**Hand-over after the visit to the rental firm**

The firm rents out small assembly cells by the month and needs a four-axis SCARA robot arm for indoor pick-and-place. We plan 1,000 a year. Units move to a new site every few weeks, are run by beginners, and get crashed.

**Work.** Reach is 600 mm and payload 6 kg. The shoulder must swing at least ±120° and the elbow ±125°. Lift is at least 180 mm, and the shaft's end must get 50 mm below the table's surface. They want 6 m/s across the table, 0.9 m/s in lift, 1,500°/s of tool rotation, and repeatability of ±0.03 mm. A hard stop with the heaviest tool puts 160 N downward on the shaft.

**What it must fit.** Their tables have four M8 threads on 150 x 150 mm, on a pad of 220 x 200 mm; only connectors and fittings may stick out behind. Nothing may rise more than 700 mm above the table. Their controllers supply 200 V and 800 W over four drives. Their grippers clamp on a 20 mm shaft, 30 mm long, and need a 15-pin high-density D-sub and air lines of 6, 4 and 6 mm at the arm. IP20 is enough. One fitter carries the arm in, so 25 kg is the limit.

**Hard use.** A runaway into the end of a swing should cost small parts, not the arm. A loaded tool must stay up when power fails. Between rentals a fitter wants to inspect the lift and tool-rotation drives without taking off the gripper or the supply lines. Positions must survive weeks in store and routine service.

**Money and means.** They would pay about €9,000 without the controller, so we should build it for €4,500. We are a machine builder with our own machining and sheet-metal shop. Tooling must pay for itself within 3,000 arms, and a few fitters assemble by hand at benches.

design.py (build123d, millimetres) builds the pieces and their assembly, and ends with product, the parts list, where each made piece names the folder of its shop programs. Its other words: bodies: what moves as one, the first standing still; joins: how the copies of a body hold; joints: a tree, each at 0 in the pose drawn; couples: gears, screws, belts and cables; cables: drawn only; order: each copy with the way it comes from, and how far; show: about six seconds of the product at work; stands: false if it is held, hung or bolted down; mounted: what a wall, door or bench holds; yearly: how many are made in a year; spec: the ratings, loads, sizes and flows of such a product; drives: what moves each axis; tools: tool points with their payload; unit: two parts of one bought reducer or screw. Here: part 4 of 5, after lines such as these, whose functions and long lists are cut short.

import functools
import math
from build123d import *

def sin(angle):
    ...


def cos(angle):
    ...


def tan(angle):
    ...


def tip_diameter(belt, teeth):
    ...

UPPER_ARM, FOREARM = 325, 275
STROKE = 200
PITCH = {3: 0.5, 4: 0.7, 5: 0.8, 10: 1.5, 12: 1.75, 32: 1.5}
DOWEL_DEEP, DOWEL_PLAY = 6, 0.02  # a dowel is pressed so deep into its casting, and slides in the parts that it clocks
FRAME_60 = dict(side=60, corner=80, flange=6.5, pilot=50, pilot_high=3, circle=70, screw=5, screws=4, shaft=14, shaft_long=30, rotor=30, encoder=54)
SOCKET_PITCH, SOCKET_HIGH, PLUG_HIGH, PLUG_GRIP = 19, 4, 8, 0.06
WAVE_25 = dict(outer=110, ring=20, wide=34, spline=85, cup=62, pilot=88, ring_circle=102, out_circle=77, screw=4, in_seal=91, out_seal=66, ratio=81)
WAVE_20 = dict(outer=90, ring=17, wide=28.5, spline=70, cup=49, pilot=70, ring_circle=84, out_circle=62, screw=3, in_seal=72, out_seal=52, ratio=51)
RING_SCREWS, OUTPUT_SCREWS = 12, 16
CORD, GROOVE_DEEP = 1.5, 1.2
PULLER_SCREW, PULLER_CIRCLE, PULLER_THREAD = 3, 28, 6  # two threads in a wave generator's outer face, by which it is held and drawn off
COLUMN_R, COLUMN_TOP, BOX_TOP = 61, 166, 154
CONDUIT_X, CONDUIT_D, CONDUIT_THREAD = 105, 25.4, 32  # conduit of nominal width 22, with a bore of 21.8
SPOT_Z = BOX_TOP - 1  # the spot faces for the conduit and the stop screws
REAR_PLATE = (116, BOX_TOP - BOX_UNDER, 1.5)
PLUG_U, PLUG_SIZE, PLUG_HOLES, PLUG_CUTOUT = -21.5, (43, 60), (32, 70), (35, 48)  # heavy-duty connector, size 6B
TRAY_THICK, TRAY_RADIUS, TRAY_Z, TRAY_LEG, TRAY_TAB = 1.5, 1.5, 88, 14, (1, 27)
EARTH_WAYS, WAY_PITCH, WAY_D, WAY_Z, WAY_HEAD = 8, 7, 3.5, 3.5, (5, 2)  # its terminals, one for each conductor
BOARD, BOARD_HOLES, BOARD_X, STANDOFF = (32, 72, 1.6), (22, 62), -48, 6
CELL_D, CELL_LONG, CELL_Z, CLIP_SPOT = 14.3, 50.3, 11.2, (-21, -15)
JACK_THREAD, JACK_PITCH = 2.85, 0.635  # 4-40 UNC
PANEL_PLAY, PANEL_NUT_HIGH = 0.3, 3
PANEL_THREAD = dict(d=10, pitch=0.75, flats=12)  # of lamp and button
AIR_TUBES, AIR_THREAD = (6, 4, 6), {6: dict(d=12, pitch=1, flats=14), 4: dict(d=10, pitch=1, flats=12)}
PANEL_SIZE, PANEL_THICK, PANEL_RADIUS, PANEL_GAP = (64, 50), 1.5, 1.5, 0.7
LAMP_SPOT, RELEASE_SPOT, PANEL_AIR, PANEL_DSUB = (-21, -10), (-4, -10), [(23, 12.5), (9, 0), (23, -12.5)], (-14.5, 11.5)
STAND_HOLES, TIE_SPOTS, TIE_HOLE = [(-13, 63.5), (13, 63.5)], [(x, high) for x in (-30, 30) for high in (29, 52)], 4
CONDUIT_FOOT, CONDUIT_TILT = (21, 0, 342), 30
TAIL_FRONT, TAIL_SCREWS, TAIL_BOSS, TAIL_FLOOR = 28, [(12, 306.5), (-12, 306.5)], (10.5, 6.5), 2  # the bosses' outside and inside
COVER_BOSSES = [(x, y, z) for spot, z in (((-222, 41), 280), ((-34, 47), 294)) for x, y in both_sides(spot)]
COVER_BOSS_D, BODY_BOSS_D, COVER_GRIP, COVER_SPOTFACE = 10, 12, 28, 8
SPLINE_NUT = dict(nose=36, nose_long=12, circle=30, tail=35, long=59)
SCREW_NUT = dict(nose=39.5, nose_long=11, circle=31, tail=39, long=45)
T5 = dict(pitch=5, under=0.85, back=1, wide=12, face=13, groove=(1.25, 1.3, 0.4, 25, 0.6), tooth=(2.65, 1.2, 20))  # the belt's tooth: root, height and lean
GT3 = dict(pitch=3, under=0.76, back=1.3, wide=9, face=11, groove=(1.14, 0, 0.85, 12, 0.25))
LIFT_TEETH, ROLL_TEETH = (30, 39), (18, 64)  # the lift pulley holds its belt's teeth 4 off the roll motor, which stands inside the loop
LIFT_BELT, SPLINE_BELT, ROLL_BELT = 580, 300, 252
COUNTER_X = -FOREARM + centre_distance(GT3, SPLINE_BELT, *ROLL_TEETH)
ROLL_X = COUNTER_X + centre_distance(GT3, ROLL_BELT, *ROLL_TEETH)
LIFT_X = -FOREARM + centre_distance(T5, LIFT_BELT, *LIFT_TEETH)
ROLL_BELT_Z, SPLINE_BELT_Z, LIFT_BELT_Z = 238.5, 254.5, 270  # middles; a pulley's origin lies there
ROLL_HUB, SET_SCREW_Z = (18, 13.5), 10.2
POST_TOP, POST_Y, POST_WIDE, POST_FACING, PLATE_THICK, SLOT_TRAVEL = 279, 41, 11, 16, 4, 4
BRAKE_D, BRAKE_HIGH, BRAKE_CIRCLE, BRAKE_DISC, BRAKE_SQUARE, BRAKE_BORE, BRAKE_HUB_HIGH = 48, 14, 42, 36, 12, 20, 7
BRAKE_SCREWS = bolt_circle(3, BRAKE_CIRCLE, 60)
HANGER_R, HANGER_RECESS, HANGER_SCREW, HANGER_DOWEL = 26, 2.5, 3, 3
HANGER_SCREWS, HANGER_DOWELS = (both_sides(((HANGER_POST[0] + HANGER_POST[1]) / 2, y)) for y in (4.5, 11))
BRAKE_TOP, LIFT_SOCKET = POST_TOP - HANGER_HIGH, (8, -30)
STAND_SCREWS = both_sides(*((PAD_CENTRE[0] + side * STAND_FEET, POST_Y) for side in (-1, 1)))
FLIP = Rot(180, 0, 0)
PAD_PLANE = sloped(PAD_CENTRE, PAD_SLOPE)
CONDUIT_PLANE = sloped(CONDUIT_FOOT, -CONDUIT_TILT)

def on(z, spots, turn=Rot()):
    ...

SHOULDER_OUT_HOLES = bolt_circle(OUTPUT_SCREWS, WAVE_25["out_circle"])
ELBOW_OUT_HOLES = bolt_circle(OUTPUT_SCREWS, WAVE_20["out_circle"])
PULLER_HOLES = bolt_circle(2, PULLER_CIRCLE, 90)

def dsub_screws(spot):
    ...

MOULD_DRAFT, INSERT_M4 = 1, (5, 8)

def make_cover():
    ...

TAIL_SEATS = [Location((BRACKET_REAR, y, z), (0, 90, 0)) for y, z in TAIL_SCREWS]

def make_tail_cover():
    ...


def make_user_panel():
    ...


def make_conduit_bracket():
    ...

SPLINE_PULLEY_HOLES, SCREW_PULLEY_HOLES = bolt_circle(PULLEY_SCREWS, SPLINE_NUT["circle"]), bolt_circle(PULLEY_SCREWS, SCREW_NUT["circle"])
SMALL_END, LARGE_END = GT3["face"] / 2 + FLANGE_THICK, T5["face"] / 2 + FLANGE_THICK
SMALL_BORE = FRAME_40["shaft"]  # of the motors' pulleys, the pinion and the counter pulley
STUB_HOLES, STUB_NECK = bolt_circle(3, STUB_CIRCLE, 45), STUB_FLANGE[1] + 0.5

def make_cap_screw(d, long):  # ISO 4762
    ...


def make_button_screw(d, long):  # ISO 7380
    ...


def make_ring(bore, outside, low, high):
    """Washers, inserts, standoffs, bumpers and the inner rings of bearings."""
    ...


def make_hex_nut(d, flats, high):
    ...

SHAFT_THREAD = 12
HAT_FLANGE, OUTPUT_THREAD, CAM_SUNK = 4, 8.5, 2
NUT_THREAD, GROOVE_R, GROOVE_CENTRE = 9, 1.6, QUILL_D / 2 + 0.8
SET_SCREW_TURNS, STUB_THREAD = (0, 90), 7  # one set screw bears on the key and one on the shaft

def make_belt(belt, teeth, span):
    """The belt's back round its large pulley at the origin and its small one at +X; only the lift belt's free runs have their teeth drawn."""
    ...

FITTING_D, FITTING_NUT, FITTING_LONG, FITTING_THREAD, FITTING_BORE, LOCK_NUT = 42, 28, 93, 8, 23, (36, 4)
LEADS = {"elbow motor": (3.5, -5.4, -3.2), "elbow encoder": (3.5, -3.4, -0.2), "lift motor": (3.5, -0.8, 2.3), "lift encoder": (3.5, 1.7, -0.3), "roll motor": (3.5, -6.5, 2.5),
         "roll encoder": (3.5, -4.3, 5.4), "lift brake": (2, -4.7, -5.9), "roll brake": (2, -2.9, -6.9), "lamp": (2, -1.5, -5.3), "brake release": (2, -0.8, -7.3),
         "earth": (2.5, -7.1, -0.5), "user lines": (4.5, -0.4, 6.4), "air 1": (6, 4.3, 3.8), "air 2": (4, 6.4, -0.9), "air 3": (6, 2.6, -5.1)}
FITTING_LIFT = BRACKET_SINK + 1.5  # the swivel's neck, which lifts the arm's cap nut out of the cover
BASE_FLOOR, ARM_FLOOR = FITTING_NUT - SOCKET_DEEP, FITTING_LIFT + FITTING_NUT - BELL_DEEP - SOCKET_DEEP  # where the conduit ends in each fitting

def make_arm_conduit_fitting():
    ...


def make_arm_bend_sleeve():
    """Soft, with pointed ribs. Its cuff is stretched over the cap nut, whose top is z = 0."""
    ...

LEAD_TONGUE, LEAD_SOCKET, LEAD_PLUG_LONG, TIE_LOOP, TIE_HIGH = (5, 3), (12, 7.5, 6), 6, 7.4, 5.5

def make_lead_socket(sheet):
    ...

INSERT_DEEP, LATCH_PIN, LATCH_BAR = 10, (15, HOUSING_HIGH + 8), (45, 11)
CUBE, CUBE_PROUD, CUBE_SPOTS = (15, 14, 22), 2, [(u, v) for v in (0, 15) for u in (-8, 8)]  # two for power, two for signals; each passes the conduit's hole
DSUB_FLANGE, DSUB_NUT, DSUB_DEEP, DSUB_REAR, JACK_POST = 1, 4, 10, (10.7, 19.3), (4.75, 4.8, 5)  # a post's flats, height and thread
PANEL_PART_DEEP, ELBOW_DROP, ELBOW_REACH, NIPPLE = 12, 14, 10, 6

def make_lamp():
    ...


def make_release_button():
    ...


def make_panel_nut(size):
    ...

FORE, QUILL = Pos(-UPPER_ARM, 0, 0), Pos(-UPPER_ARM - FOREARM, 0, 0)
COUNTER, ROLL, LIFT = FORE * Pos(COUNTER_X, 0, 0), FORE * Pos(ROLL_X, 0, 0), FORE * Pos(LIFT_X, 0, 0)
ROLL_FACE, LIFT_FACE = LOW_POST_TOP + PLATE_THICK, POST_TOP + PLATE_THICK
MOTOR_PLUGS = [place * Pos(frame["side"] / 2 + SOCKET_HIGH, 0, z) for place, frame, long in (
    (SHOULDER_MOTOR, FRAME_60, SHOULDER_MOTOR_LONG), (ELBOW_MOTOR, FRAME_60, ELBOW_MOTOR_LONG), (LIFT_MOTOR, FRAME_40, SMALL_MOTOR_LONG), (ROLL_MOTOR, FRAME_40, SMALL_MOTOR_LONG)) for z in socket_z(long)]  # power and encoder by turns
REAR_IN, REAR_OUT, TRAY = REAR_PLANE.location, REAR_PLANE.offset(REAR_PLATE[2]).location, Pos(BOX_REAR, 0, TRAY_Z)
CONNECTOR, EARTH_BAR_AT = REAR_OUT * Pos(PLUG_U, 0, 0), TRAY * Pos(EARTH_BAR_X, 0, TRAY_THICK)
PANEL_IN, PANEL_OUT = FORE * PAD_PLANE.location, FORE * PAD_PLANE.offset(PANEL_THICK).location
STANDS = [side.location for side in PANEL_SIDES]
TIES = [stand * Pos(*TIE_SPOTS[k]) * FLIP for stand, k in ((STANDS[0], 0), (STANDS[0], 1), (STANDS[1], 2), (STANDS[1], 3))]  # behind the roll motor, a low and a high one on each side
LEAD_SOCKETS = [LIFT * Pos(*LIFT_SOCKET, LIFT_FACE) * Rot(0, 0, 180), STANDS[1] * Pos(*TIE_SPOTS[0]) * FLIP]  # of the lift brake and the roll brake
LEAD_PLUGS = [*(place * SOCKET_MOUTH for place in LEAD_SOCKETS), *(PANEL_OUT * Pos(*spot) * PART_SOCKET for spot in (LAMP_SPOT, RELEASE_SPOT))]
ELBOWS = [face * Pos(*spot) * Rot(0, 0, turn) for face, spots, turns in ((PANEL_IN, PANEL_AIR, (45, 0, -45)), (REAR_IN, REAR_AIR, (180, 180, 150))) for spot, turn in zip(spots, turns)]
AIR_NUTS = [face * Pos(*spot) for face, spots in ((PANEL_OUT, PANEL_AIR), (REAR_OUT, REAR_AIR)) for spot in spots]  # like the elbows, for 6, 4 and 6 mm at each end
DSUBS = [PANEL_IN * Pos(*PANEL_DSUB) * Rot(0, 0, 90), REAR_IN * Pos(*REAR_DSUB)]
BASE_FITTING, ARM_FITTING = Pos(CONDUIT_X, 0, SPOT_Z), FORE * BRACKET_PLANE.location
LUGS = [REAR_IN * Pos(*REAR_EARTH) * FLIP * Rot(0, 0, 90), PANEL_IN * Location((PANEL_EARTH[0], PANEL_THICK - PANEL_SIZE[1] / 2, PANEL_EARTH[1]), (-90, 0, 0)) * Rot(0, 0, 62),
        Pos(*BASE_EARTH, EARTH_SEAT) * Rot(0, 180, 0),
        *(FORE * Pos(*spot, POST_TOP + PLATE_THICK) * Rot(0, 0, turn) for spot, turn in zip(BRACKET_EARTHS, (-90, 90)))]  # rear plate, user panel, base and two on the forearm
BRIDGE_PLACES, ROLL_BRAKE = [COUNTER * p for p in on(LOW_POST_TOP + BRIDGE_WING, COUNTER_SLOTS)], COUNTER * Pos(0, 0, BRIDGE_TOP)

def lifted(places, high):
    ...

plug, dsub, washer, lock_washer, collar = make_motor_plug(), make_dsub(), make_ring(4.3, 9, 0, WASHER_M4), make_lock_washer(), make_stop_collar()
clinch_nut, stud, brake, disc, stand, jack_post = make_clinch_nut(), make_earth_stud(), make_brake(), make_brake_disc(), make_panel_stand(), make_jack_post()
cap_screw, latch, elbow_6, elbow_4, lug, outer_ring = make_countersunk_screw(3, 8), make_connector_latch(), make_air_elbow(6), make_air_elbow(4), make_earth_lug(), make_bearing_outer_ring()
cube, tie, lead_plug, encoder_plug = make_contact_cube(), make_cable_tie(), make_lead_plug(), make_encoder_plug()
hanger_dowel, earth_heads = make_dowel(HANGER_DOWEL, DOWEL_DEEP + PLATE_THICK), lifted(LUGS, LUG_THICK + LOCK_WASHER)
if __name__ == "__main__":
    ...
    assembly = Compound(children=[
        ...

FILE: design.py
        *[LIFT * p * hanger_dowel for p in on(POST_TOP - DOWEL_DEEP, HANGER_DOWELS)],  # Hanger dowel
        *[LIFT * p * make_cap_screw(HANGER_SCREW, 10) for p in on(LIFT_FACE, HANGER_SCREWS)],  # Hanger screw
        *[p * brake for p in (LIFT * Pos(0, 0, BRAKE_TOP), ROLL_BRAKE * FLIP)],  # Brake
        *[p * disc for p in (LIFT * Pos(0, 0, BRAKE_TOP), ROLL_BRAKE * FLIP)],  # Brake disc
        *[LIFT * p * make_cap_screw(3, 18) for p in on(BRAKE_TOP - BRAKE_HIGH, BRAKE_SCREWS, FLIP)],  # Lift brake screw
        COUNTER * Pos(0, 0, ROLL_BELT_Z) * make_belt(GT3, ROLL_TEETH, ROLL_X - COUNTER_X),  # Roll belt-1
        QUILL * Pos(0, 0, SPLINE_BELT_Z) * make_belt(GT3, ROLL_TEETH, COUNTER_X + FOREARM),  # Spline belt-1
        QUILL * Pos(0, 0, LIFT_BELT_Z) * make_belt(T5, LIFT_TEETH, LIFT_X + FOREARM),  # Lift belt-1
        FORE * Pos(0, 0, POST_TOP) * make_conduit_bracket(),  # Conduit bracket-1
        ARM_FITTING * make_arm_conduit_fitting(),  # Arm conduit fitting-1
        ARM_FITTING * Pos(0, 0, FITTING_LIFT + FITTING_NUT) * make_arm_bend_sleeve(),  # Arm bend sleeve-1
        ARM_FITTING * Pos(0, 0, -PLATE_THICK) * FLIP * make_hex_nut(CONDUIT_THREAD, *LOCK_NUT),  # Lock nut-1
        FORE * make_cover(),  # Cover-1
        *[FORE * Pos(*spot) * FLIP * make_ring(4, INSERT_M4[0], -INSERT_M4[1], 0) for spot in COVER_BOSSES],  # Cover insert
        *[FORE * Pos(x, y, z - COVER_GRIP) * FLIP * make_cap_screw(4, 35) for x, y, z in COVER_BOSSES],  # Cover screw
        FORE * make_tail_cover(),  # Tail cover-1
        *[FORE * p * make_button_screw(3, 6) for p in lifted(TAIL_SEATS, TAIL_FLOOR)],  # Tail screw
        *[p * stand for p in STANDS],  # Panel stand
        *[FORE * p * make_cap_screw(4, 8) for p in on(POST_TOP + PANEL_THICK, STAND_SCREWS)],  # Stand screw
        *[p * tie for p in TIES],  # Cable tie
        LEAD_SOCKETS[0] * make_lead_socket(PLATE_THICK),  # Lift brake socket-1
        LEAD_SOCKETS[1] * make_lead_socket(PANEL_THICK),  # Roll brake socket-1
        *[p * lead_plug for p in LEAD_PLUGS],  # Lead plug
        PANEL_IN * make_user_panel(),  # User panel-1
        *[side * p * make_button_screw(3, 5) for side in STANDS for p in on(PANEL_THICK, STAND_HOLES)],  # Panel screw
        PANEL_OUT * Pos(*LAMP_SPOT) * make_lamp(),  # Lamp-1
        PANEL_OUT * Pos(*RELEASE_SPOT) * make_release_button(),  # Release button-1
        *[PANEL_IN * p * make_panel_nut(PANEL_THREAD) for p in on(-PANEL_NUT_HIGH, (LAMP_SPOT, RELEASE_SPOT), Rot(0, 0, 30))],  # Panel nut
        *[ELBOWS[k] * elbow_6 for k in (0, 2, 3, 5)],  # Large air elbow
        *[ELBOWS[k] * elbow_4 for k in (1, 4)],  # Small air elbow
        *[AIR_NUTS[k] * make_panel_nut(AIR_THREAD[6]) for k in (0, 2, 3, 5)],  # Large air nut
        *[AIR_NUTS[k] * make_panel_nut(AIR_THREAD[4]) for k in (1, 4)],  # Small air nut
        *[p * dsub for p in DSUBS],  # D-sub
        *[face * p * jack_post for face, sheet in zip(DSUBS, (PANEL_THICK, REAR_PLATE[2])) for p in on(sheet, dsub_screws((0, 0)))],  # Jack post
    ])


# ================================================================ Product
def each(name, last, first=1):
    return [f"{name}-{k}" for k in range(first, last + 1)]


def made(folder, material, finish):
    return {"folder": folder, "material": material, "finish": finish}


def unit(name, finish, material, grams, threads=()):
    return {"bought": name, "finish": finish, "material": material, "grams": grams, **({"threads": list(threads)} if threads else {})}


def thread(d, spots, start, end, male=False, pitch=None):
    return [{"male": male, "d": d, "pitch": pitch or PITCH[d], "from": [x, y, start], "to": [x, y, end]} for x, y in spots]


AXIS = [(0, 0)]


def fine_thread(size, end, male=False):
    return thread(size["d"], AXIS, 0, end, male, size["pitch"])


def set_screw_threads(d, z, end):
    return [{"male": False, "d": d, "pitch": PITCH[d], **{word: [r * cos(turn), r * sin(turn), z] for word, r in (("from", end), ("to", SMALL_BORE / 2))}} for turn in SET_SCREW_TURNS]


def servo(axis, name, grams, keyed=False):
    end = FRAME_60["shaft_long"]
    return {f"{axis} stator": unit(name, "black paint", "aluminium", grams[0]), f"{axis} encoder": unit(name, "dark grey plastic", "PBT", grams[2]),
            f"{axis} rotor": unit(name, "steel", "steel", grams[1], thread(5, AXIS, end, end - SHAFT_THREAD) if keyed else ())}


def reducer(axis, name, wave, holes, grams):
    parts = ("flexspline", "bearing outer ring", "bearing inner ring", "circular spline", "wave generator")
    cam_face = wave["wide"] - CAM_SUNK
    taps = {"circular spline": thread(wave["screw"], holes, wave["wide"], wave["wide"] - OUTPUT_THREAD), "wave generator": thread(PULLER_SCREW, PULLER_HOLES, cam_face, cam_face - PULLER_THREAD)}
    return {**{f"{axis} {part}": unit(name, "steel", "steel", mass, taps.get(part, ())) for part, mass in zip(parts, grams)},
            **{f"{axis} {side} O-ring": {"bought": f"ORING {wave[size]}x{CORD}"} for side, size in (("input", "in_seal"), ("output", "out_seal"))}}


SCREW_SPLINE = "rotary ball screw and ball spline unit 20 x 20, hollow shaft 456"
BRAKE = "spring-applied flat brake 48 h7 x 14, 24 V 6 W, 0.6 N m"
HEAVY_CONNECTOR = "modular heavy-duty connector size 6B, for four contact cubes, with PE contact, hood, latches and M25 gland"
ALUMINIUM, CAST, SHEET, PLATE, TURNING_STEEL = "aluminium 6061-T6", "aluminium A356", "steel DC01", "mild steel S235", "free-cutting steel 11SMnPb30"
WHITE, BRACKET_STEEL = "#f2f2f0 paint", "structural steel S355"
# Every screw but those of the covers, panels and earth leads is set with medium threadlocker; each earth lug lies on bare metal under a toothed lock washer.
STANDARD_PARTS = {
    "Bottom screw": "ISO7380 M4x10", "Rear screw": "ISO7380 M4x8", "Connector screw": "ISO4762 M4x12", "Tray screw": "ISO7380 M3x5", "Standoff": "STANDOFF M3x6",
    "Board screw": "ISO7380 M3x6", "Clip screw": "ISO7380 M3x5", "Base earth screw": "ISO7380 M4x8", "Bracket earth screw": "ISO7380 M4x6", "Motor screw": "ISO4762 M5x14",
    "Generator screw": "ISO4762 M5x14", "Shoulder ring screw": "ISO4762 M4x30", "Shoulder output screw": "ISO4762 M4x16", "Link buffer screw": "ISO4762 M12x20", "Keel buffer screw": "ISO4762 M10x16",
    "Elbow ring screw": "ISO4762 M3x25", "Elbow output screw": "ISO4762 M3x16", "Collar screw": "ISO4762 M5x16", "Nut flange screw": "ISO4762 M4x12", "Spline pulley screw": "ISO4762 M4x10",
    "Screw pulley screw": "ISO4762 M4x12", "Lid screw": "ISO4762 M4x12", "Cup screw": "ISO7380 M3x8", "Bearing outer ring": "BEARING 608", "Bearing inner ring": "BEARING 608",
    "End screw": "ISO7380 M3x8", "Washer": "ISO7089 M4", "Plate screw": "ISO4762 M4x12", "Small motor screw": "ISO4762 M4x10", "Bridge screw": "ISO4762 M4x16", "Roll brake screw": "ISO4762 M3x20",
    "Roll set screw": "ISO4026 M3x4", "Lift set screw": "ISO4026 M4x6", "Stub screw": "ISO7380 M3x8", "Hanger screw": "ISO4762 M3x10", "Lift brake screw": "ISO4762 M3x18",
    "Cover insert": "INSERT M4x8", "Cover screw": "ISO4762 M4x35", "Tail screw": "ISO7380 M3x6", "Stand screw": "ISO4762 M4x8", "Panel screw": "ISO7380 M3x5", "Clinch nut": "CLINCH M3",
    "Earth stud": "STUD M4x8", "Earth nut": "ISO4032 M4", "Base dowel": "ISO2338 4x20", "Shoulder dowel": "ISO2338 4x12", "Elbow dowel": "ISO2338 3x12", "Motor O-ring": "ORING 50x1.5",
    "Hanger dowel": "ISO2338 3x10", "Earth bar screw": "ISO4762 M3x12"}
PIECES = {
    "Base": made("base", CAST, WHITE), "Inner link": made("inner_link", CAST, WHITE), "Forearm body": made("forearm_body", CAST, "black paint"),
    "Cover": made("cover", "ABS", "#f6f6f6 plastic"), "Bottom plate": made("bottom_plate", SHEET, "zinc steel"), "Rear plate": made("rear_plate", SHEET, "grey paint"),
    "Battery tray": made("battery_tray", SHEET, "zinc steel"), "Backup board": made("backup_board", "FR4", "green plastic"), "User panel": made("user_panel", SHEET, WHITE),
    "Shoulder plate": made("shoulder_plate", ALUMINIUM, "aluminium"), "Generator washer": made("generator_washer", TURNING_STEEL, "blackened steel"),
    "Shoulder cap": made("shoulder_cap", "aluminium 5052-H32", WHITE), "Elbow cap": made("elbow_cap", "aluminium 5052-H32", WHITE),
    "Conduit bracket": made("conduit_bracket", BRACKET_STEEL, "zinc steel"), "Roll plate": made("roll_plate", PLATE, "zinc steel"), "Lift plate": made("lift_plate", PLATE, "blackened steel"),
    "Tower lid": made("tower_lid", ALUMINIUM, "aluminium"), "Nut cup": made("nut_cup", ALUMINIUM, "#8c8884 paint"), "Stop collar": made("stop_collar", "stainless steel 303", "stainless steel"),
    "Spline pulley": made("spline_pulley", ALUMINIUM, "aluminium"), "Screw pulley": made("screw_pulley", ALUMINIUM, "aluminium"), "Counter pulley": made("counter_pulley", ALUMINIUM, "aluminium"),
    "Countershaft": made("countershaft", "steel C45", "blackened steel"), "Brake stub": made("brake_stub", "steel C45", "blackened steel"),
    "Counter bridge": made("counter_bridge", ALUMINIUM, "aluminium"), "Brake hanger": made("brake_hanger", ALUMINIUM, "aluminium"), "Nut cap": made("nut_cap", ALUMINIUM, WHITE),
    "Inner spacer": made("inner_spacer", TURNING_STEEL, "blackened steel"), "Outer spacer": made("outer_spacer", TURNING_STEEL, "blackened steel"),
    "Tail cover": made("tail_cover", "ABS", "#f6f6f6 plastic"), "Panel stand": made("panel_stand", SHEET, "zinc steel"),
    **{name: {"bought": size} for name, size in STANDARD_PARTS.items()},
    "Cap screw": {"bought": "ISO10642 M3x8", "finish": WHITE}, "Stop screw": {"bought": "ISO4762 M12x20", "finish": "zinc steel"},
    **servo("Shoulder", "AC servo motor 400 W 200 V 2.8 A, 60 frame, with absolute encoder", (900, 300, 100), True),
    **servo("Elbow", "AC servo motor 200 W 200 V 1.6 A, 60 frame, with oil seal and absolute encoder", (620, 190, 90), True),
    **servo("Lift", "AC servo motor 100 W 200 V 0.9 A, 40 frame, with keyway and absolute encoder", (320, 80, 50)),
    **servo("Roll", "AC servo motor 100 W 200 V 0.9 A, 40 frame, with keyway and absolute encoder", (320, 80, 50)),
    **reducer("Shoulder", "strain wave reducer size 25, 80:1, hat type with crossed roller bearing and dowel holes", WAVE_25, SHOULDER_OUT_HOLES, (170, 410, 260, 230, 240)),
    **reducer("Elbow", "strain wave reducer size 20, 50:1, hat type with crossed roller bearing and dowel holes", WAVE_20, ELBOW_OUT_HOLES, (115, 250, 155, 135, 155)),
    "Quill": unit(SCREW_SPLINE, "steel", "steel", 520), "Nut ring": unit(SCREW_SPLINE, "steel", "steel", 140),
    "Spline nut": unit(SCREW_SPLINE, "steel", "steel", 330, thread(4, SPLINE_PULLEY_HOLES, -SPLINE_NUT["nose_long"], NUT_THREAD - SPLINE_NUT["nose_long"])),
    "Screw nut": unit(SCREW_SPLINE, "steel", "steel", 310, thread(4, SCREW_PULLEY_HOLES, -SCREW_NUT["nose_long"], NUT_THREAD - SCREW_NUT["nose_long"])),
    "Brake": unit(BRAKE, "blackened steel", "steel", 130), "Brake disc": unit(BRAKE, "brown plastic", "friction lining", 6),
    "Brake hub": unit("square hub 12 x 7 for a flat brake, bore 8 with flat", "steel", "steel", 5),
    "Counter pinion": unit("flanged timing pulley 3GT, 18 teeth, for a 9 mm belt, bore 8 H7 with keyway 2", "blackened steel", "steel", 18),
    "Roll pulley": unit("flanged timing pulley 3GT, 18 teeth, for a 9 mm belt, with hub, bore 8 H7 with keyway 3 and two M3", "blackened steel", "steel", 27,
                        set_screw_threads(3, SET_SCREW_Z, ROLL_HUB[0] / 2)),
    "Lift pulley": unit(f"flanged timing pulley T5, {LIFT_TEETH[0]} teeth, for a 12 mm belt, bore 8 H7 with keyway 3, two M4 and three tapped side holes", "aluminium", "aluminium", 70,
                        set_screw_threads(4, 0, tip_diameter(T5, LIFT_TEETH[0]) / 2 - 2) + thread(3, STUB_HOLES, -LARGE_END, STUB_THREAD - LARGE_END)),
    "Roll belt": unit(f"timing belt {ROLL_BELT}-3GT-9", "black rubber", "rubber", 6), "Spline belt": unit(f"timing belt {SPLINE_BELT}-3GT-9", "black rubber", "rubber", 7),
    "Lift belt": unit(f"timing belt 12 T5/{LIFT_BELT}", "black rubber", "rubber", 16),
    "Lip seal": unit("shaft seal DIN 3760 A 14 x 24 x 7 NBR", "black rubber", "rubber NBR", 4), "Motor key": unit("parallel key DIN 6885 A 5 x 5 x 13", "steel", "steel", 2.3),
    "Pulley key": unit("parallel key DIN 6885 A 3 x 3 x 14", "steel", "steel", 0.9), "Counter key": unit("parallel key DIN 6885 A 2 x 2 x 20", "steel", "steel", 0.6),
    "End washer": unit("fender washer 3.2 x 12 x 1", "zinc steel", "steel", 0.8), "Lock washer": unit("serrated lock washer DIN 6798 A 4.3", "zinc steel", "spring steel", 0.13),
    "Link buffer": unit("urethane sleeve 18 x 30 x 11, Shore A 95", "black rubber", "TPU", 6), "Keel buffer": unit("urethane sleeve 16 x 26 x 8, Shore A 95", "black rubber", "TPU", 3.2),
    "Bumper": unit("urethane bumper ring 20 x 27 x 4", "#b9b4a8 plastic", "TPU", 1.3),
    "Base conduit fitting": unit("conduit fitting M32 x 1.5 for NW 22, with strain relief collet for 15 to 21", "black plastic", "PA6", 45, thread(CONDUIT_THREAD, AXIS, 0, -FITTING_THREAD, True)),
    "Arm conduit fitting": unit("swivel conduit fitting M32 x 1.5 for NW 22, with bell mouth and strain relief collet for 15 to 21", "black plastic", "PA6", 52, thread(CONDUIT_THREAD, AXIS, 0, -FITTING_THREAD, True)),
    "Base bend sleeve": unit("ribbed bend protection sleeve for conduit NW 22, 35 x 65", "black rubber", "TPE", 21),
    "Arm bend sleeve": unit("ribbed bend protection sleeve for conduit NW 22, 39 x 65, with cuff and tapered core, Shore A 50", "black rubber", "TPE", 24),
    "Lock nut": unit("gland lock nut M32 x 1.5, 36 across flats", "nickel", "brass", 11, thread(CONDUIT_THREAD, AXIS, 0, LOCK_NUT[1])),
    "Harness wrap": unit("self-fusing silicone tape, 10 wide", "black rubber", "silicone", 1), "Cable tie": unit("push-mount cable tie 2.5 x 100, for a 4 mm hole", "black plastic", "PA6", 0.3),
    **{f"{axis} brake socket": unit(f"keyed two-pole socket 50 V 3 A, with an arrowhead for a 4 mm hole in sheet of {sheet}", "white plastic", "PA6", 0.7)
       for axis, sheet in (("Lift", PLATE_THICK), ("Roll", PANEL_THICK))},
    "Lead plug": unit("keyed and latching two-pole plug 50 V 3 A", "white plastic", "PA6", 0.4),
    "Power cube": unit("crimp contact cube for a modular connector, 6 contacts 250 V 10 A", "grey plastic", "PC", 9),
    "Signal cube": unit("crimp contact cube for a modular connector, 16 contacts 50 V 4 A", "grey plastic", "PC", 8),
    "Connector housing": unit(HEAVY_CONNECTOR, "#8d8f8c paint", "aluminium", 156), "Connector hood": unit(HEAVY_CONNECTOR, "#8d8f8c paint", "aluminium", 230),
    "Connector latch": unit(HEAVY_CONNECTOR, "#777976 paint", "steel", 22), "Motor plug": unit("keyed and latching servo power plug, 4 contacts 250 V 9 A", "black plastic", "PBT", 4),
    "Encoder plug": unit("keyed and latching servo encoder plug, 6 contacts and shield, 30 V 1 A", "grey plastic", "PBT", 4),
    "Earth bar": unit("earth bar 7 x 9 x 72, eight screw terminals for 0.25 to 2.5 mm2", "brass", "brass", 38),
    "D-sub": unit("D-sub socket, 15 contacts, high density, with 4-40 clinch nuts", "steel", "steel", 9, thread(JACK_THREAD, dsub_screws((0, 0)), 0, -DSUB_NUT, pitch=JACK_PITCH)),
    "Jack post": unit("D-sub female screw lock 4-40 UNC", "nickel", "brass", 0.8,
                      thread(JACK_THREAD, AXIS, 0, -JACK_POST[2], True, JACK_PITCH) + thread(JACK_THREAD, AXIS, JACK_POST[1], 0.8, pitch=JACK_PITCH)),
    "Panel nut": unit("panel nut M10 x 0.75, 12 across flats", "nickel", "brass", 1.2, fine_thread(PANEL_THREAD, PANEL_NUT_HIGH)),
    "Lamp": unit("panel indicator lamp, red LED 24 V 0.5 W, with plug socket", "#d8201c plastic", "PC", 5, fine_thread(PANEL_THREAD, -PANEL_PART_DEEP, True)),
    "Release button": unit("momentary push button 24 V 2 A, 10 mm, with plug socket", "stainless steel", "stainless steel", 7, fine_thread(PANEL_THREAD, -PANEL_PART_DEEP, True)),
    "Large air elbow": unit("bulkhead push-in elbow M12 x 1 for 6 mm tube", "nickel", "brass", 18, fine_thread(AIR_THREAD[6], NIPPLE, True)),
    "Small air elbow": unit("bulkhead push-in elbow M10 x 1 for 4 mm tube", "nickel", "brass", 13, fine_thread(AIR_THREAD[4], NIPPLE, True)),
    "Large air nut": unit("bulkhead nut M12 x 1, 14 across flats", "nickel", "brass", 1.4, fine_thread(AIR_THREAD[6], PANEL_NUT_HIGH)),
    "Small air nut": unit("bulkhead nut M10 x 1, 12 across flats", "nickel", "brass", 1.2, fine_thread(AIR_THREAD[4], PANEL_NUT_HIGH)),
    "Cell": unit("lithium thionyl chloride cell ER14505 3.6 V 2.4 Ah, with lead and two-pin plug", "#5a3f8c plastic", "steel", 19),
    "Cell clip": unit("nylon cell clip for 14 mm", "white plastic", "PA6", 1.4), "Earth lug": unit("crimp ring lug 1.5 mm2", "tin", "copper", 1)}

BRAKE_SOCKETS = ["Lift brake socket-1", "Roll brake socket-1"]
BODIES = {
    "base": ["Base-1"],
    "shoulder rotor": ["Shoulder rotor-1", "Motor key-1", "Shoulder wave generator-1", "Generator washer-1", "Generator screw-1"],
    "link": ["Inner link-1", "Shoulder cap-1", "Elbow cap-1", *each("Cap screw", 6), "Link buffer screw-1", "Link buffer-1", "Shoulder dowel-1", "Elbow dowel-1",
             *(copy for axis in ("Shoulder", "Elbow") for copy in (f"{axis} bearing inner ring-1", f"{axis} circular spline-1", f"{axis} output O-ring-1", *each(f"{axis} output screw", OUTPUT_SCREWS)))],
    "forearm": ["Forearm body-1", "Elbow stator-1", "Elbow encoder-1", *each("Motor screw", 8, 5), *each("Motor plug", 4, 2), *each("Encoder plug", 4, 2), "Motor O-ring-1", "Elbow flexspline-1", "Elbow bearing outer ring-1",
                "Elbow input O-ring-1", *each("Elbow ring screw", RING_SCREWS), "Elbow dowel-2", *each("Keel buffer screw", 2), *each("Keel buffer", 2), *each("Nut ring", 2), *each("Nut flange screw", 12),
                "Tower lid-1", *each("Lid screw", 5), "Nut cap-1", "Nut cup-1", *each("Cup screw", 3), "Counter bridge-1", *each("Bearing outer ring", 2), "Outer spacer-1", *each("Washer", 18),
                *each("Plate screw", 12), *each("Small motor screw", 4), *each("Bridge screw", 4), *each("Roll brake screw", 3), "Roll plate-1", "Roll stator-1", "Roll encoder-1", "Lift plate-1",
                "Lift stator-1", "Lift encoder-1", *each("Brake", 2), "Brake hanger-1", *each("Hanger dowel", 2), *each("Hanger screw", 2), *each("Lift brake screw", 3), "Roll belt-1", "Spline belt-1", "Lift belt-1",
                "Conduit bracket-1", *(f"{name}-{k}" for name in ("Earth lug", "Lock washer") for k in (2, 4, 5)), *each("Bracket earth screw", 2), "Earth stud-2", "Earth nut-2",
                "Arm conduit fitting-1", "Arm bend sleeve-1", "Lock nut-1", "Harness wrap-2", "Cover-1", *each("Cover insert", 4), *each("Cover screw", 4), "Tail cover-1", *each("Tail screw", 2),
                *each("Panel stand", 2), *each("Stand screw", 4), *each("Cable tie", 4), *BRAKE_SOCKETS, *each("Lead plug", 4), "User panel-1", *each("Clinch nut", 7, 4), *each("Panel screw", 4),
                "Lamp-1", "Release button-1", *each("Panel nut", 2), *each("Large air elbow", 2), "Small air elbow-1", *each("Large air nut", 2), "Small air nut-1", "D-sub-1", *each("Jack post", 2)],
    "elbow rotor": ["Elbow rotor-1", "Motor key-2", "Elbow wave generator-1", "Generator washer-2", "Generator screw-2"],
    "spline nut": ["Spline nut-1", "Spline pulley-1", *each("Spline pulley screw", 4)],
    "quill": ["Quill-1", *each("Stop collar", 2), *each("Collar screw", 2), *each("Bumper", 2)],
    "screw nut": ["Screw nut-1", "Screw pulley-1", *each("Screw pulley screw", 4)],
    "countershaft": ["Countershaft-1", "Counter pinion-1", "Counter pulley-1", "Counter key-1", *each("Bearing inner ring", 2), "Inner spacer-1", *each("End washer", 2), *each("End screw", 2),
                     "Brake hub-1", "Brake disc-2"],
    "roll rotor": ["Roll rotor-1", "Roll pulley-1", "Pulley key-1", *each("Roll set screw", 2)],
    "lift rotor": ["Lift rotor-1", "Lift pulley-1", "Pulley key-2", *each("Lift set screw", 2), "Brake stub-1", *each("Stub screw", 3), "Brake disc-1"]}


def hinge(name, carrier, moves, place, z, limit=None):
    return {"name": name, "type": "hinge", "on": carrier, "moves": moves, "at": [place.position.X, 0, z], "axis": [0, 0, 1], **({"range": [-limit, limit]} if limit else {})}


# ---- Order of assembly
ABOVE, BELOW, BEHIND, AHEAD, RIGHT, LEFT = [0, 0, 1], [0, 0, -1], [1, 0, 0], [-1, 0, 0], [0, -1, 0], [0, 1, 0]
OVER_PAD, UNDER_PAD, UP_CONDUIT, DOWN_CONDUIT = (list(plane.z_dir * side) for plane in (PAD_PLANE, CONDUIT_PLANE) for side in (1, -1))


def put(copies, way=None, travel=40):
    return {"put": [copies] if isinstance(copies, str) else copies, **({"from": way, "travel": travel} if way else {})}


def group(name, *steps):
    return {"group": name, "steps": list(steps)}


def led(copies, *moves):
    """Brought in by several straight moves, which are listed from its place outward."""
    return {**put(copies), "path": [list(move) for move in moves]}


def earthed(k, fastener, way, travel=40):
    return put(f"Earth lug-{k}", way, travel), put(f"Lock washer-{k}", way, travel), put(fastener, way, travel)


def motor_parts(axis):
    return [f"{axis} stator-1", f"{axis} rotor-1", f"{axis} encoder-1"]


def plugs(k):
    return [f"Motor plug-{k}", f"Encoder plug-{k}"]


def reducer_parts(axis):
    return [f"{axis} {part}-1" for part in ("flexspline", "bearing outer ring", "bearing inner ring", "circular spline")]


def generator_steps(axis, k, way):
    """The oval wave generator goes into the flexspline's open, toothed end, once motor and reducer are bolted on; the diaphragm's end cannot flex to pass it."""
    return put(f"{axis} wave generator-1", way), put(f"Generator washer-{k}", way), put(f"Generator screw-{k}", way)


ORDER = [
    put("Base-1"), put("Base dowel-1", ABOVE),
    group("shoulder drive", put("Shoulder plate-1"), put("Lip seal-1", ABOVE), put(motor_parts("Shoulder"), BELOW), put(each("Motor screw", 4), BELOW, 100), put("Motor key-1", BEHIND, 70)),
    put("@shoulder drive", ABOVE, 130), put("Shoulder input O-ring-1", ABOVE), put(reducer_parts("Shoulder"), ABOVE), put(each("Shoulder ring screw", RING_SCREWS), ABOVE, 50),
    *generator_steps("Shoulder", 1, ABOVE), put(each("Stop screw", 2), ABOVE, 80), put("Shoulder output O-ring-1", ABOVE), led(plugs(1), (0, -4, 0), (0, 0, -120)),
    group("link", put("Inner link-1"), put("Shoulder dowel-1", BELOW, 50), put("Elbow dowel-1", ABOVE, 50), put("Link buffer screw-1", BELOW), put("Link buffer-1", BELOW)),
    put("@link", ABOVE, 60), put(each("Shoulder output screw", OUTPUT_SCREWS), ABOVE), put("Shoulder cap-1", ABOVE), put(each("Cap screw", 3), ABOVE),
    group("forearm", put("Forearm body-1"), put("Elbow dowel-2", BELOW), put("Elbow input O-ring-1", BELOW), put(reducer_parts("Elbow"), BELOW), put(each("Elbow ring screw", RING_SCREWS), BELOW),
          put("Elbow output O-ring-1", BELOW), put(each("Keel buffer screw", 2), BELOW), put(each("Keel buffer", 2), BELOW),
          group("elbow motor", put(motor_parts("Elbow")), put("Motor O-ring-1", BELOW), put("Motor key-2", BEHIND, 70)), put("@elbow motor", ABOVE, 130), put(each("Motor screw", 8, 5), ABOVE, 100),
          *generator_steps("Elbow", 2, BELOW),
          put(["Nut ring-1", "Spline nut-1"], ABOVE, 110), put(each("Nut flange screw", 6), ABOVE, 80), put("Spline pulley-1", ABOVE, 60), put(each("Spline pulley screw", 4), ABOVE, 60),
          # Each belt is hung on its unit on the bench, goes in with it, and is tensioned by sliding that unit in its slots
          group("counter unit",
                put("Counter bridge-1"), put(["Bearing outer ring-1", "Bearing inner ring-1"], ABOVE), put(["Outer spacer-1", "Inner spacer-1"], ABOVE), put(["Bearing outer ring-2", "Bearing inner ring-2"], ABOVE),
                group("countershaft", put("Countershaft-1"), put("Counter key-1", BEHIND), put("Counter pinion-1", BELOW), put("Counter pulley-1", BELOW), put("End washer-1", BELOW),
                      put("End screw-1", BELOW), led("Spline belt-1", (20, 0, 0), (0, 0, 50)), put("Roll belt-1", BELOW)),
                put("@countershaft", BELOW, 50), put("Brake hub-1", ABOVE), put("End washer-2", ABOVE), put("End screw-2", ABOVE),
                put(["Brake-2", "Brake disc-2"], ABOVE), put(each("Roll brake screw", 3), ABOVE)),
          put("@counter unit", ABOVE, 80), put(each("Washer", 18, 15), ABOVE, 60), put(each("Bridge screw", 4), ABOVE, 70),
          group("roll unit", put("Roll plate-1"), put(motor_parts("Roll"), ABOVE), put(each("Small motor screw", 2), ABOVE, 80),
                put("Pulley key-1", BEHIND), put("Roll pulley-1", BELOW), put("Roll set screw-1", BEHIND), put("Roll set screw-2", LEFT, 50)),
          led("@roll unit", (-8.5, 0, 0), (0, 0, 90)), put(each("Washer", 4), ABOVE, 80), put(each("Plate screw", 4), ABOVE, 90),
          group("lift unit", put("Lift plate-1"), put(motor_parts("Lift"), ABOVE), put(each("Washer", 14, 13), ABOVE, 70), put(each("Small motor screw", 4, 3), ABOVE, 80),
                put("Pulley key-2", BEHIND), put("Lift pulley-1", BELOW), put("Lift set screw-1", BEHIND), put("Lift set screw-2", LEFT, 55), put("Brake stub-1", BELOW), put(each("Stub screw", 3), BELOW),
                group("hanger", put("Brake hanger-1"), put(each("Hanger dowel", 2), ABOVE)), put("@hanger", BELOW), put(each("Hanger screw", 2), ABOVE, 90),
                put(["Brake-1", "Brake disc-1"], BELOW), put(each("Lift brake screw", 3), BELOW),
                led("Lift belt-1", (160, 0, 0), (0, 0, -50)), put("Lift brake socket-1", ABOVE, 80)),
          put("@lift unit", ABOVE, 100),
          group("screw nut unit", put("Tower lid-1"), put(["Nut ring-2", "Screw nut-1"], ABOVE), put("Screw pulley-1", BELOW), put(each("Screw pulley screw", 4), BELOW)),
          put("@screw nut unit", ABOVE, 60), put(each("Lid screw", 5), ABOVE, 60),
          put("Quill-1", BELOW, 480), put(each("Nut flange screw", 12, 7), ABOVE, 200), put(each("Washer", 8, 5), ABOVE, 80), put(each("Plate screw", 8, 5), ABOVE, 90),
          put("Nut cap-1", ABOVE, 190), put("Nut cup-1", BELOW, 210), put(each("Cup screw", 3), BELOW, 210),
          put("Bumper-1", BELOW, 50), put("Bumper-2", ABOVE), put("Stop collar-1", BELOW, 45), put("Stop collar-2", ABOVE), put(each("Collar screw", 2), RIGHT),
          led(plugs(2), (-4, 0, 0), (0, 20, 0), (0, 0, 50)), put(plugs(3), BEHIND, 120), led(plugs(4), (-4, 0, 0), (0, 0, 70)),
          led("Lead plug-1", (-4, 0, 0), (0, 0, 80))),
    put("@forearm", ABOVE, 220), put(each("Elbow output screw", OUTPUT_SCREWS), BELOW), put("Elbow cap-1", BELOW), put(each("Cap screw", 6, 4), BELOW),
    # The harness is made up in its conduit and tested on the bench; its plugs, cubes, lugs and D-subs pass the holes for the fittings one by one
    group("bracket unit", put("Conduit bracket-1"), put("Arm conduit fitting-1", UP_CONDUIT), put("Lock nut-1", DOWN_CONDUIT, 10), put("Harness wrap-2", UP_CONDUIT), put("Arm bend sleeve-1", UP_CONDUIT)),
    put("@bracket unit", ABOVE, 80), put(each("Washer", 12, 9), ABOVE, 80), put(each("Plate screw", 12, 9), ABOVE, 90),
    *(led(f"{name}-{k}", (0, 0, 20), (0, y, 0)) for name in ("Earth lug", "Lock washer") for k, y in ((4, 50), (5, -50))), put(each("Bracket earth screw", 2), ABOVE, 80),
    group("left stand", put("Panel stand-1"), put(each("Cable tie", 2), RIGHT)),
    group("right stand", put("Panel stand-2"), put([*each("Cable tie", 4, 3), "Roll brake socket-1"], LEFT), led("Lead plug-2", (4, 0, 0), (0, 20, 0))),
    led("@left stand", (0, 0, 25), (0, 50, 0)), led("@right stand", (0, 0, 25), (0, -50, 0)), put(each("Stand screw", 4), ABOVE, 90),
    group("panel", put("User panel-1"), put(each("Clinch nut", 5, 4), RIGHT, 10), put(each("Clinch nut", 7, 6), LEFT, 10), put("Earth stud-2", RIGHT), *earthed(2, "Earth nut-2", LEFT, 15),
          put("D-sub-1", UNDER_PAD), put(each("Jack post", 2), OVER_PAD), put(["Lamp-1", "Release button-1"], OVER_PAD), put(each("Panel nut", 2), UNDER_PAD), put(each("Lead plug", 4, 3), UNDER_PAD),
          put([*each("Large air elbow", 2), "Small air elbow-1"], UNDER_PAD), put([*each("Large air nut", 2), "Small air nut-1"], OVER_PAD)),
    put("@panel", ABOVE, 50), put(each("Panel screw", 2), LEFT), put(each("Panel screw", 4, 3), RIGHT),
    group("cover", put("Cover-1"), put(each("Cover insert", 4), BELOW, 50)), put("@cover", ABOVE, 240), put(each("Cover screw", 4), BELOW, 90),
    put("Tail cover-1", BEHIND), put(each("Tail screw", 2), BEHIND),
    put("Base conduit fitting-1", ABOVE, 80), put("Harness wrap-1", ABOVE, 80), put("Base bend sleeve-1", ABOVE, 60), *earthed(3, "Base earth screw-1", BELOW),

    group("rear panel", put("Rear plate-1"), put("Earth stud-1", BEHIND), *earthed(1, "Earth nut-1", AHEAD), put("D-sub-2", AHEAD), put(each("Jack post", 4, 3), BEHIND),
          put([*each("Large air elbow", 4, 3), "Small air elbow-2"], AHEAD), put([*each("Large air nut", 4, 3), "Small air nut-2"], BEHIND),
          group("battery unit", put("Battery tray-1"), put(each("Standoff", 4), BELOW), put(["Clinch nut-1", *each("Clinch nut", 9, 8)], BELOW), put(each("Clinch nut", 3, 2), AHEAD, 90),
                put("Earth bar-1", ABOVE), put(each("Earth bar screw", 2), ABOVE),
                put("Backup board-1", ABOVE), put(each("Board screw", 4), ABOVE), put("Cell clip-1", ABOVE), put("Clip screw-1", ABOVE), put("Cell-1", RIGHT, 60)),
          put("@battery unit", BELOW), put(each("Tray screw", 2), BEHIND)),
    put("@rear panel", BEHIND, 100), put(each("Rear screw", 4), BEHIND),
    group("connector", put("Connector housing-1"), put(each("Power cube", 2) + each("Signal cube", 2), AHEAD)), put("@connector", BEHIND), put(each("Connector screw", 4), BEHIND, 50),
    put(["Connector hood-1", *each("Connector latch", 2)], BEHIND),
    put("Bottom plate-1", BELOW), put(each("Bottom screw", 4), BELOW)]


# ---- Cables
def spot(place, x=0, y=0, z=0):
    return (place * Pos(x, y, z)).position


def route(body, corners, d):
    """Points and headings along straight runs whose corners are rounded to a little over three diameters."""
    corners = [Vector(c) for c in corners]
    ways = [(b - a).normalized() for a, b in zip(corners, corners[1:])]
    points = [(corners[0], ways[0])]
    for corner, before, after in zip(corners[1:], ways, ways[1:]):
        reach = 3.2 * d * tan(before.get_angle(after) / 2)
        points += [(corner - before * reach, before), (corner + after * reach, after)]
    points.append((corners[-1], ways[-1]))
    kept = [p for k, p in enumerate(points) if k == 0 or (p[0] - points[k - 1][0]).dot(p[1]) > 0.5]
    return [[body, [round(v, 1) for v in point], [round(v, 3) for v in way]] for point, way in kept]


CONDUIT_END = spot(ARM_FITTING, z=FITTING_LIFT + FITTING_LONG)
CONDUIT_ARCH = [("base", CONDUIT_X, SPOT_Z + FITTING_LONG, 90), ("link", 43, 442, 129), ("link", -100, 511, 180), ("forearm", CONDUIT_END.X, CONDUIT_END.Z, 270 - CONDUIT_TILT)]


def arch(out=0, side=0):
    """Along the conduit, so far toward the outside of its bow and so far to the side."""
    return [[body, [round(x + out * sin(a), 1), side, round(z - out * cos(a), 1)], [round(cos(a), 3), 0, round(sin(a), 3)]] for body, x, z, a in CONDUIT_ARCH]


def cable(d, finish, body, corners):
    return {"d": d, "finish": finish, "through": route(body, corners, d)}


def conduit():
    """From the floor of one fitting's socket to the other's."""
    end = spot(ARM_FITTING, z=ARM_FLOOR)
    return {"d": CONDUIT_D, "finish": "black rubber", "through": [["base", [CONDUIT_X, 0, SPOT_Z + BASE_FLOOR], ABOVE], *arch(), ["forearm", [round(v, 1) for v in end], arch()[-1][2]]]}


def harness(lead, finish, start, sink, corners):
    """From start in the base (a point or several) through its place in the conduit, sink past the arm's fitting, and on by corners that run from the elbow's axis."""
    d, out, side = LEADS[lead]
    start = start if isinstance(start, list) else [start, Vector(CONDUIT_X + out, side, start.Z)]
    below = route("base", [*start, (CONDUIT_X + out, side, BOX_TOP + FITTING_NUT)], d)
    inside = route("forearm", [spot(ARM_FITTING, -out, side, FITTING_NUT), spot(ARM_FITTING, -out, side, -FITTING_THREAD - sink),
                               *(c if isinstance(c, Vector) else spot(FORE, *c) for c in corners)], d)
    return {"d": d, "finish": finish, "through": below + arch(out, side) + inside}


def pin(k, u=0, v=0):
    """A contact in one of the base connector's cubes."""
    return spot(CONNECTOR, CUBE_SPOTS[k][0] + u, CUBE_SPOTS[k][1] + v, -INSERT_DEEP - CUBE_PROUD)


def earth_way(k, high):
    """Out of the front of the earth bar's k-th terminal, and up or down to that height."""
    mouth = spot(EARTH_BAR_AT, 0, (k - (EARTH_WAYS - 1) / 2) * WAY_PITCH, WAY_Z)
    return [mouth, mouth - Vector(WAY_LOOP, 0, 0), Vector(mouth.X - WAY_LOOP, mouth.Y, high)]


def break_out(lead, high):
    """Where cores leave a cable's sheath under the base's fitting, and down to that height."""
    _, out, side = LEADS[lead]
    return [Vector(CONDUIT_X + out, side, z) for z in (SPOT_Z - FITTING_THREAD, high)]


def backup_way(k):
    """Down into the backup board's k-th outlet."""
    return [board_pad(*BACKUP_PLUGS[k]) + Vector(0, 0, high) for high in (16, 0)]


def tied(k, y=0, z=0):
    """The way forward through a tie's loop."""
    middle = spot(TIES[k], z=TIE_HIGH) + Vector(0, y, z)
    return middle + Vector(5, 0, 0), middle - Vector(5, 0, 0)


def lead_end(k, beyond=0):
    return spot(LEAD_PLUGS[k], LEAD_PLUG_LONG + beyond)


def socket_back(k, beyond=0):
    return spot(LEAD_PLUGS[k], -LEAD_SOCKET[0] - beyond)


def plug_end(k, x=PLUG_HIGH / 2, y=0, z=0):
    return spot(MOTOR_PLUGS[k], x, y, z)


def outlet(k, beyond=0):
    return spot(ELBOWS[k], ELBOW_REACH + beyond, 0, -ELBOW_DROP)


def lug_end(k, beyond=0, off=0):
    return spot(LUGS[k], 10 + beyond, 0, 2 + off)


def board_pad(x, y):
    return spot(TRAY, BOARD_X + x, y, STANDOFF + BOARD[2])


BATTERY_PLUGS, BACKUP_PLUGS = [(6, -22), (6, 22)], [(-6, y) for y in (-18, -6, 6, 18)]
WAY_LOOP, CORE_D = 14, 1.5  # how far a lead runs out of the earth bar before it turns, and a motor's earth core
EARTH_PIN = spot(CONNECTOR, PLUG_CUTOUT[0] / 2 - 0.5, -2, -INSERT_DEEP)  # the PE contact, on the side of the connector's frame; it makes first and breaks last
POWER, SIGNAL, CONTROL, AIR, EARTH = "#e07020 plastic", "#3c8c4c plastic", "grey plastic", "#3070c8 plastic", "#b8c030 plastic"
# Supply, from the controller's cabinet through the base's connector:
#   drive outputs, 3 x 200 V: shoulder 2.8 A (8.4 peak), elbow 1.6 A (4.8), lift and roll 0.9 A (2.7); each its own drive and plug of 9 A,
#     with a cable of 4 x 0.5 mm2 to the shoulder and of 4 x 0.3 to the others; the fourth core earths the motor, and ends on the earth bar
#   encoders, 5 V 0.2 A each from their drives, serial data to the drives' feedback inputs; shielded cable of 3 pairs, with a plug of its own shape
#   backup, 3.6 V 0.2 mA from the cell through the backup board's fuse and diode to the third pair of each encoder cable, which ends in its own plug on that board
#   24 V 1 A: the lift and roll brakes (0.25 A each) on the controller's brake relay, the release button in parallel with that relay's contact, the lamp (20 mA) on the servo-on output;
#     each has a two-pole plug of 3 A
#   earth, one lead of 1.5 mm2 from the connector's PE contact to the earth bar, whose other seven terminals take one conductor each:
#     the four motors' cores, and 1.5 mm2 to lugs of their own on base, rear plate and forearm, and on from there to the user panel
#   user lines: 15 cores of 24 V 1 A between the two D-subs; air at 6 bar in tubes of 6, 4 and 6 mm
# The connector's contacts, one conductor in each:
#   power cube 1, 6 of 6: the phases of shoulder and elbow; power cube 2, 6 of 6: those of lift and roll
#   signal cube 1, 14 of 16: shoulder and elbow encoders (supply pair, data pair and shield, 5 each), lift brake and roll brake (2 each)
#   signal cube 2, 14 of 16: lift and roll encoders (5 each), lamp and release button (2 each)
# The fuses, the stop button and the guard inputs are at the controller. On two channels they make a stop of category 1: the drives brake all four axes, then their torque is cut
#   and both brakes drop. If the supply fails, each drive's dynamic brake shorts its motor's windings. There is no fan.
# From cap nut to cap nut the conduit is 690 long, and it goes on bending in the arm's bell mouth. With the elbow folded its least radius is 78, a little over three diameters,
#   as long as the sleeve at its root no more than doubles the stiffness of conduit and leads.
# In the forearm the leads have no slack, and are tied to the panel's stands above the belts.
SHOULDER_POWER = [(45, -38, 116), (25, -38, plug_end(0).Z), plug_end(0, y=7)]  # the shoulder's cables, from where their cores part to their plugs
SHOULDER_SIGNAL = [(58, -44, 125), (50, -38, plug_end(1).Z), plug_end(1, y=7)]
CABLES = [
    conduit(),
    cable(5.5, POWER, "base", [pin(0, -4, 2), (60, -38, 116), *SHOULDER_POWER]),  # shoulder motor
    cable(4, SIGNAL, "base", [pin(2, -5, -4), *SHOULDER_SIGNAL]),  # shoulder encoder
    harness("elbow motor", POWER, pin(0, 3, 2), 14, [(-38, -22, 311), (-38, -22, plug_end(2).Z), plug_end(2, y=-7)]),
    harness("elbow encoder", SIGNAL, pin(2, 4, -3), 13, [(-38, 0, 313), plug_end(3, z=-5.5)]),
    harness("lift motor", POWER, pin(1, 3, 3), 9, [plug_end(4, x=PLUG_HIGH)]),
    harness("lift encoder", SIGNAL, pin(3, 4, 0), 14, [(-28, 0, plug_end(5).Z), plug_end(5, x=PLUG_HIGH)]),
    harness("roll motor", POWER, pin(1, -3, 0), 15, [(-55, 24, 306), (-76, 24, 306), *tied(0, 0, -1.8), (-122, 22.6, 300), (-157, 22.6, plug_end(6).Z), plug_end(6, y=7)]),
    harness("roll encoder", SIGNAL, pin(3, -3, -3), 12, [(-55, 24, 310), (-76, 24, 310), *tied(0, 0, 1.8), (-122, 22.6, 314), (-157, 22.6, plug_end(7).Z), plug_end(7, y=7)]),
    harness("lift brake", CONTROL, pin(2, -5, 4), 9, [(-40, -28, 313), (-82, -28, 300), lead_end(0, 9), lead_end(0)]),
    harness("roll brake", CONTROL, pin(2, -1, 5), 7, [(-55, -23, 316), (-76, -23, 310), *tied(2), (-120, -22.3, 308), lead_end(1)]),
    harness("lamp", CONTROL, pin(3, -4, 4), 6, [(-55, -22, 330), (-76, -22, 330), *tied(3, 1.8, -1.3), lead_end(2, 7), lead_end(2)]),
    harness("brake release", CONTROL, pin(3, 0, 5), 5, [(-55, -22, 333), (-76, -22, 333), *tied(3, 1.4, 1.5), lead_end(3, 7), lead_end(3)]),
    harness("earth", EARTH, [*earth_way(4, 119), break_out("earth", 119)[1]], 14, [(-4, 14, 312), (12, 26, 309), (36, 5, 309), (36, 5, LIFT_FACE + 2), lug_end(3)]),
    cable(2.5, EARTH, "forearm", [lug_end(4), lug_end(4, 14), *(spot(FORE, *c) for c in ((36, -7, 309), (5, -36, 312), (-76, -26, 331))), *tied(3, -1.5), lug_end(1, 10), lug_end(1)]),  # user panel's earth
    cable(2.5, EARTH, "base", [*earth_way(2, EARTH_PIN.Z), EARTH_PIN]),  # the earth bar's feed
    cable(2.5, EARTH, "base", [*earth_way(7, 110), (100, 30, 107), lug_end(0, 10, 4.5), lug_end(0)]),  # rear plate's earth
    cable(2.5, EARTH, "base", [*earth_way(6, 50), lug_end(2, 28), lug_end(2)]),  # base's earth
    cable(CORE_D, EARTH, "base", [*earth_way(0, 116), *SHOULDER_POWER]),  # shoulder motor's earth core
    *(cable(CORE_D, EARTH, "base", [*earth_way(k, high), *break_out(f"{axis} motor", high)[::-1]]) for axis, k, high in (("elbow", 1, 124), ("lift", 3, 127), ("roll", 5, 124))),  # the other motors'
    harness("user lines", CONTROL, spot(DSUBS[1], z=-DSUB_DEEP), 11, [(-55, 24, 329), (-76, 24, 330), *tied(1), spot(DSUBS[0], z=-DSUB_DEEP - 16), spot(DSUBS[0], z=-DSUB_DEEP)]),
    harness("air 1", AIR, outlet(3), 15, [(-50, 28, 345), outlet(0, 10), outlet(0)]),
    harness("air 2", AIR, outlet(4), 9, [(-38, -12, 355), outlet(1, 25), outlet(1)]),
    harness("air 3", AIR, [outlet(5), outlet(5, 30), (CONDUIT_X + LEADS["air 3"][1], LEADS["air 3"][2], 134)], 15, [(-50, -28, 345), outlet(2, 10), outlet(2)]),
    cable(2, CONTROL, "forearm", [*(spot(LIFT, r * cos(40), -r * sin(40), BRAKE_TOP - BRAKE_HIGH / 2) for r in (BRAKE_D / 2, BRAKE_D / 2 + 14)), socket_back(0, 15), socket_back(0)]),  # lift brake's own lead
    cable(2, CONTROL, "forearm", [spot(ROLL_BRAKE, 0, -16, BRAKE_HIGH), spot(ROLL_BRAKE, 0, -16, BRAKE_HIGH + 8), socket_back(1, 8), socket_back(1)]),  # roll brake's own lead
    cable(2, "red plastic", "base", [spot(TRAY, CLIP_SPOT[0], CLIP_SPOT[1] - CELL_LONG / 2, TRAY_THICK + CELL_Z), (114, -47.5, 101), (98, -47.5, 111), board_pad(*BATTERY_PLUGS[0]) + Vector(0, 0, 15), board_pad(*BATTERY_PLUGS[0])]),
    cable(2, "red plastic", "base", [*backup_way(0)[::-1], *SHOULDER_SIGNAL]),  # shoulder encoder's backup pair
    *(cable(2, "red plastic", "base", [*break_out(f"{axis} encoder", 121), *backup_way(k)]) for k, axis in enumerate(("elbow", "lift", "roll"), 1))]  # the other encoders'

LIFT_UP, LIFT_DOWN = STROKE / 2, -STROKE / 2
product = {
    "name": "Four-axis SCARA robot, 600 mm reach",
    "yearly": 1000,
    "pieces": PIECES,
    "bodies": BODIES,
